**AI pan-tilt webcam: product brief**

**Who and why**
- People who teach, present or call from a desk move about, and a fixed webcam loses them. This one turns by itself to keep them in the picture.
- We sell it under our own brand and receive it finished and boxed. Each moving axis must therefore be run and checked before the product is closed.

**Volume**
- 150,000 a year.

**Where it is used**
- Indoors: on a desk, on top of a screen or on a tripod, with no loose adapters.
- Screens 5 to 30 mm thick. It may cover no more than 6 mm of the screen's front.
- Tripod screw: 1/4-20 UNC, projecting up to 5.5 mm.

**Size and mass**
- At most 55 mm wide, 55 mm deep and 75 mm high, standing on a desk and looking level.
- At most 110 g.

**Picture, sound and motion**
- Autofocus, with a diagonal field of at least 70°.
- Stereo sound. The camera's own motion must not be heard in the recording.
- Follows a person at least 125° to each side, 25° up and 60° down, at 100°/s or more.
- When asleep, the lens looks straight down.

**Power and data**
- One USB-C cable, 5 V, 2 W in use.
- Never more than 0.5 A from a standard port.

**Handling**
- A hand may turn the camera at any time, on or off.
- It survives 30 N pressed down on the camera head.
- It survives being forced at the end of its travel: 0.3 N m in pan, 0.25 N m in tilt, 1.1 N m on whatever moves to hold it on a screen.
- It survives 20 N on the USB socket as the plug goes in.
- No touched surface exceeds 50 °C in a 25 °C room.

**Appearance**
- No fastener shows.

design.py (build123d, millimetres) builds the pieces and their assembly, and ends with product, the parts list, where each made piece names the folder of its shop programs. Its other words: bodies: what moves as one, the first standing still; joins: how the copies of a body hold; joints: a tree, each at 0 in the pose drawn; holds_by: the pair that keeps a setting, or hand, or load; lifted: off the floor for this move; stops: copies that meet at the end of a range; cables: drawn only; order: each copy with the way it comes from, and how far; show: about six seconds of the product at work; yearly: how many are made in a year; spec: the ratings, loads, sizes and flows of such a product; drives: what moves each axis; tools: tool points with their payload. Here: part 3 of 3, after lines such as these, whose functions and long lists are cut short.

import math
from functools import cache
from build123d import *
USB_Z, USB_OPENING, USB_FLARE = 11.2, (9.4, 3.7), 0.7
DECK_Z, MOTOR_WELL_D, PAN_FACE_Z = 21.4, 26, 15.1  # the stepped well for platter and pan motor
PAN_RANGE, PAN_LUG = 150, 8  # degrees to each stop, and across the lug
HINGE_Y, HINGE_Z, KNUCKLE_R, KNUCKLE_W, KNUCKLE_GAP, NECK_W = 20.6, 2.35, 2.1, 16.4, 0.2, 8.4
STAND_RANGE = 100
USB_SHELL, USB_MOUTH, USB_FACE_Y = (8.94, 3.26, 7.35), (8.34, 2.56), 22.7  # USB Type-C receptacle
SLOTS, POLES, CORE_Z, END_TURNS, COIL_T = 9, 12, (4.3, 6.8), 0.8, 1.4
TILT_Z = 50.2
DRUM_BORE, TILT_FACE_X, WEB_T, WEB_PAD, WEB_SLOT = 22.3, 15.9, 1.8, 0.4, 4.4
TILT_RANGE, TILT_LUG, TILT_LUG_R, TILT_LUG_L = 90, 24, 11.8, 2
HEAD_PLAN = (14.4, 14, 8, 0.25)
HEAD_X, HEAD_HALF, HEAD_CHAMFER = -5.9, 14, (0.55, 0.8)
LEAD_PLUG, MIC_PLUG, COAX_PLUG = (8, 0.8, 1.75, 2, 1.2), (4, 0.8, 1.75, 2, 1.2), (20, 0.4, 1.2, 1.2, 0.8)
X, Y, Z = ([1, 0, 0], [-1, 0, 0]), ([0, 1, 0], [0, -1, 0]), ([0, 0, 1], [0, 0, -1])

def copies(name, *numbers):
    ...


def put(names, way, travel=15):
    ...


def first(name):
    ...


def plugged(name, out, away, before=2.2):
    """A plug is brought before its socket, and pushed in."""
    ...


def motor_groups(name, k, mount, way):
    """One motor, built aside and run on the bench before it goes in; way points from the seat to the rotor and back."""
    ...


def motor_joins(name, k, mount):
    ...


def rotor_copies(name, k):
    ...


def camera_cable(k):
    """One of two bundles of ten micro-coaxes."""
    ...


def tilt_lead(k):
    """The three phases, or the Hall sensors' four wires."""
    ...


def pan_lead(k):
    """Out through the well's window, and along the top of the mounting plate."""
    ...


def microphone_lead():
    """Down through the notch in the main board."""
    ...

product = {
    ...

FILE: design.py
    "bodies": {
        "base": ["Base shell-1"],
        "stand": ["Stand leaf-1", "Tripod nut-1", "Leaf pad-1", "Foot pad-1", "Right friction pin-1", "Left friction pin-1", *copies("Short screw", 7, 8, 9, 10), *copies("Screw patch", 1, 2)],
        "yoke": ["Yoke-1", "Cable clamp-1", "Yoke cover-1", "Drum cap-1", *rotor_copies("Pan", 1), "Pan rotor plate-1", *copies("Rotor screw", 1, 2, 3), *copies("Small screw", 1, 2, 3), "Stator seat-2", "Tilt Hall board-1",
                 "Tilt stator-1", "Tilt winding-1", *copies("Bearing outer ring", 3, 4), *copies("Seat screw", 4, 5, 6)],
        "head": ["Head shell-1", *rotor_copies("Tilt", 2), "Tilt bracket-1", "Lens trim-1", "Window-1", "Light guide-1", "Dust ring-1", "Sensor board-1", "Camera module-1", "Lens barrel-1",
                 "Lens glass-1", "Camera flex-1", "Camera socket-1", "Coax socket-2", "Coax plug-2", "Heat pad-2", "Heat plate-1", "Counterweight-1", "Rear cover-1",
                 *copies("Head screw", 1, 2), *copies("Small screw", 4, 5), *copies("Camera screw", 1, 2)],
    },
    "joins": [
        *motor_joins("Pan", 1, "Pan rotor plate-1"), *motor_joins("Tilt", 2, "Tilt bracket-1"),
        *[[standoff, "Mounting plate-1", "press"] for standoff in copies("Standoff", 1, 2, 3, 4)],
        *[[part, "Main board-1", "solder"] for part in ["USB shell-1", "Processor-1", "Shield can-1", "Stack socket-1", "Coax socket-1", "Microphone socket-1",
                                                        *copies("Motor socket", 1, 2), *copies("Solder nut", 1, 2)]],
        ["Stack header-1", "Gimbal board-1", "solder"], ["Camera socket-1", "Sensor board-1", "solder"], ["Coax socket-2", "Sensor board-1", "solder"],
        ["Camera module-1", "Sensor board-1", "glue"],  # after the board is reflowed
        # The plugs hold by their contacts' friction and pull out by hand
        *[[f"{kind} plug-{k}", f"{kind} socket-{k}", "press"] for kind, k in [("Motor", 1), ("Motor", 2), ("Coax", 1), ("Coax", 2), ("Microphone", 1)]],
        ["Camera flex-1", "Camera socket-1", "press"],
        ["Right friction sleeve-1", "Bottom cover-1", "press"], ["Left friction sleeve-1", "Bottom cover-1", "press"], ["Tripod nut-1", "Stand leaf-1", "press"],
        # Pads, patches, clamps and gaskets are backed with a primed transfer adhesive.
        ["Base pad-1", "Bottom cover-1", "glue"], ["Leaf pad-1", "Stand leaf-1", "glue"], ["Foot pad-1", "Stand leaf-1", "glue"], ["Cable clamp-1", "Yoke-1", "glue"],
        ["Cable clamp-2", "Mounting plate-1", "glue"],
        ["Screw patch-1", "Right friction pin-1", "glue"], ["Screw patch-2", "Left friction pin-1", "glue"],
        *[[gasket, "Microphone board-1", "glue"] for gasket in copies("Microphone gasket", 1, 2)],
        # The heat pads only cling, and are then squeezed by a quarter or a fifth
        ["Chip pad-1", "Shield can-1", "glue"], ["Heat pad-1", "Shield can-1", "glue"], ["Heat pad-2", "Heat plate-1", "glue"],
        ["Window-1", "Lens trim-1", "glue"],  # on a frame of tape 2 wide
        ["Rear cover-1", "Head shell-1", "snap"], ["Drum cap-1", "Yoke-1", "snap"], ["Light guide-1", "Lens trim-1", "glue"], ["Dust ring-1", "Camera module-1", "glue"],
        ["Lens glass-1", "Lens barrel-1", "glue"], ["USB tongue-1", "USB shell-1", "crimp"],
    ],
    # The lens barrel's focus travel stays inside the bought module and has no joint
    "joints": [
        {"name": "pan", "type": "hinge", "on": "base", "moves": "yoke", "at": [0, 0, PAN_FACE_Z + CORE_Z[0]], "axis": Z[0], "range": [-PAN_RANGE, PAN_RANGE]},
        {"name": "tilt", "type": "hinge", "on": "yoke", "moves": "head", "at": [TILT_FACE_X - CORE_Z[0], 0, TILT_Z], "axis": X[1], "range": [-TILT_RANGE, TILT_RANGE]},
        {"name": "stand", "type": "hinge", "on": "base", "moves": "stand", "at": [0, HINGE_Y, HINGE_Z], "axis": X[0], "range": [0, STAND_RANGE], "lifted": True,
         "holds_by": ["Right friction sleeve-1", "Right friction pin-1"]},  # the left insert holds it as well
    ],
    "stops": [*[{"joint": "pan", "at": end, "between": ["Yoke-1", "Base shell-1"]} for end in (-PAN_RANGE, PAN_RANGE)],
              *[{"joint": "tilt", "at": end, "between": ["Head shell-1", "Yoke-1"]} for end in (-TILT_RANGE, TILT_RANGE)],
              {"joint": "stand", "at": 0, "between": ["Leaf pad-1", "Base pad-1"]},
              {"joint": "stand", "at": STAND_RANGE, "between": ["Stand leaf-1", "Bottom cover-1"]}],
    # Direct drives. They reach their peak on a 1.5 A port, and four fifths of it or more on any other; the controller follows within 140 degrees each way, and from 30 up to 70 down.
    "drives": [{"joint": "pan", "by": ["Pan stator-1", "Pan magnet ring-1"], "rated": 0.003, "peak": 0.0068, "speed": 120, "brake": False},
               {"joint": "tilt", "by": ["Tilt stator-1", "Tilt magnet ring-1"], "rated": 0.002, "peak": 0.0042, "speed": 120, "brake": False}],
    "tools": [{"on": "Window-1", "at": [HEAD_X, -HEAD_HALF, TILT_Z], "payload_kg": 0}],  # it carries nothing but its own camera

    # Rails: +5V, 0.4 A in use, from the USB-C socket through surge diode, fuse and a soft-start transistor on the main board; the port sees 1 uF at plug-in.
    #   Main board: converters to +3V3 (0.25 A) and +0V9 (0.5 A), a regulator to +1V8 (0.1 A); all but the motors take 0.3 A from +5V.
    #   MOTOR_5V: from +5V through a switch that the processor closes once the host has configured it. It limits the motors to 0.2 A together,
    #   so that the camera stays within 0.5 A, and to 0.45 A if the processor reads on CC1 or CC2 that the port offers 1.5 A.
    #   Sensor board: regulators to +1V8, +2V8 and +1V2 (0.15 A each), which start in that order on CAM_ON; then the processor lets CAM_RESET go.
    #   Gimbal board: the drivers on MOTOR_5V, and a regulator from +5V to +3V3 (0.15 A) for controller and sensors. The processor sets its RESET and BOOT0.
    # Pan motor (0.35 A peak in a phase, 0.29 A from the rail): driver U2 on the gimbal board; its two Hall sensors: analogue inputs of the controller U1; all by the stack connector and the pan lead (7 wires).
    # Tilt motor (0.3 A peak in a phase, 0.22 A from the rail): driver U3; its two Hall sensors: inputs of U1; all by the stack connector and the tilt lead (7 wires), through the pan shaft and up the arm.
    # Image sensor, focus motor and lamp: the processor on the main board, by the two micro-coax bundles through both shafts.
    # Microphones: the processor's PDM input, by the microphone lead (4 wires). Inertial sensor: on the gimbal board's I2C bus.
    # There is no brake, fan or stop button: the controller cuts both drivers on a stall or a fault.
    "cables": [*(lead(k) for lead in (camera_cable, tilt_lead, pan_lead) for k in (-1, 1)), microphone_lead()],
    # Every cable comes with its plugs on, and is as long as it is drawn. The tilt lead and the camera cable are passed down the arm while cap and platter are open,
    # laid in the platter's groove and clamped; the pan motor is then slid along them, over the tilt lead's plug first.
    # In the base they hang past the main board's edges while that is screwed in, and are plugged in from below.
    "order": [
        *motor_groups("Pan", 1, "Pan rotor plate-1", Z), *motor_groups("Tilt", 2, "Tilt bracket-1", X[::-1]),
        {"group": "camera", "steps": [first("Sensor board-1"), put("Camera socket-1", Y[1]), put("Coax socket-2", Y[0]),
                                      put(["Camera module-1", "Lens barrel-1", "Lens glass-1", "Camera flex-1"], Y[1]), put("Dust ring-1", Y[1])]},
        {"group": "face", "steps": [first("Lens trim-1"), put("Light guide-1", Y[0]), put("Window-1", Y[1]), put("@camera", Y[0]), put(copies("Small screw", 4, 5), Y[0])]},
        {"group": "cooler", "steps": [first("Heat plate-1"), put("Heat pad-2", Y[1])]},
        {"group": "gimbal", "steps": [
            first("Yoke-1"), put("@Tilt motor", X[1], 20), put(copies("Seat screw", 4, 5, 6), X[0]), put("Head shell-1", X[1], 20), put(copies("Head screw", 1, 2), Y[0]),
            put("@face", Y[1], 25), plugged("Coax plug-2", X[0], Y[0], COAX_PLUG[3] + 0.3), put("@cooler", Y[0], 25), put("Counterweight-1", Y[0]), put(copies("Camera screw", 1, 2), Y[0], 25), put("Rear cover-1", Y[0]),
            put("Cable clamp-1", Z[1]), put("@Pan motor", Z[1]), put(copies("Rotor screw", 1, 2, 3), Z[1]), put("Yoke cover-1", Z[1]), put(copies("Small screw", 1, 2, 3), Z[1]), put("Drum cap-1", X[0])]},
        {"group": "microphones", "steps": [first("Microphone board-1"), put(copies("Microphone gasket", 1, 2), Y[1])]},
        {"group": "plate", "steps": [first("Mounting plate-1"), put(copies("Standoff", 1, 2, 3, 4), Z[1]), put("Board spring-1", Z[1]), put(copies("Rivet", 1, 2), Z[0])]},
        {"group": "driver", "steps": [first("Gimbal board-1"), put("Stack header-1", Z[1])]},
        {"group": "can", "steps": [first("Shield can-1"), put("Chip pad-1", Z[0])]},
        {"group": "boards", "steps": [
            first("Main board-1"), put(["USB shell-1", "USB tongue-1"], Z[0]), put(["Stack socket-1", *copies("Solder nut", 1, 2)], Z[0]),
            put(["Processor-1", "Coax socket-1", "Microphone socket-1", *copies("Motor socket", 1, 2)], Z[1]), put("@can", Z[1]), put("@driver", Z[0]), put(copies("Short screw", 5, 6), Z[0])]},
        *({"group": f"{name} hinge", "steps": [first(f"Screw patch-{k}"), put([f"{name} friction sleeve-1", f"{name} friction pin-1"], Z[1])]} for k, name in ((1, "Right"), (2, "Left"))),
        {"group": "floor", "steps": [first("Bottom cover-1"), put("@Right hinge", X[0], 25),
                                      put("@Left hinge", X[1], 25)]},
        {"group": "leaf", "steps": [first("Stand leaf-1"), put("Tripod nut-1", Z[0]), put("Leaf pad-1", Z[0])]},
        first("Base shell-1"), put("@gimbal", Z[0], 20), put("@plate", Z[1], 20), put(copies("Seat screw", 1, 2, 3), Z[1], 20), put("Cable clamp-2", Z[1], 20), put("@microphones", Z[1], 20),
        {"put": ["@boards"], "path": [[0, -1.3, 0], [0, 0, -20]]}, put(copies("Short screw", 1, 2, 3, 4), Z[1]),
        plugged("Motor plug-1", X[1], Z[1]), *(plugged(plug, X[0], Z[1]) for plug in ("Motor plug-2", "Coax plug-1", "Microphone plug-1")), put("Heat pad-1", Z[1]),
        put("@floor", Z[1], 20), put(copies("Case screw", 1, 2, 3, 4), Z[1], 20), put("Base pad-1", Z[1]),
        put("@leaf", Z[1]), put(copies("Short screw", 7, 8, 9, 10), Z[1]), put("Foot pad-1", Z[1]),
    ],
    "show": [{"light": True, "seconds": 0.3}, {"move": {"pan": -65, "tilt": 20}, "seconds": 0.9}, {"move": {"pan": 110, "tilt": -15}, "seconds": 1.8},
             {"move": {"pan": 0, "tilt": 30}, "seconds": 1.2}, {"move": {"tilt": -TILT_RANGE}, "seconds": 1.1}, {"move": {"tilt": 0}, "seconds": 0.9}],
    "spec": {"size": [48.37, 46.46, 64.2], "grams": 94, "volts": 5, "watts": 2, "mates": [["Tripod nut-1", "1/4-20"]],
             # A hand that presses on the head or turns it or the stand against its stops, and the plug going in.
             "loads": [{"on": "Head shell-1", "newtons": 30, "way": Z[1], "at": [HEAD_X, 0, TILT_Z + HEAD_PLAN[1]]}, {"joint": "pan", "newton_metres": 0.3},
                       {"joint": "tilt", "newton_metres": 0.25}, {"joint": "stand", "newton_metres": 1.1},
                       {"on": "USB shell-1", "newtons": 20, "way": Y[1], "at": [0, USB_FACE_Y, USB_Z]}]},
}
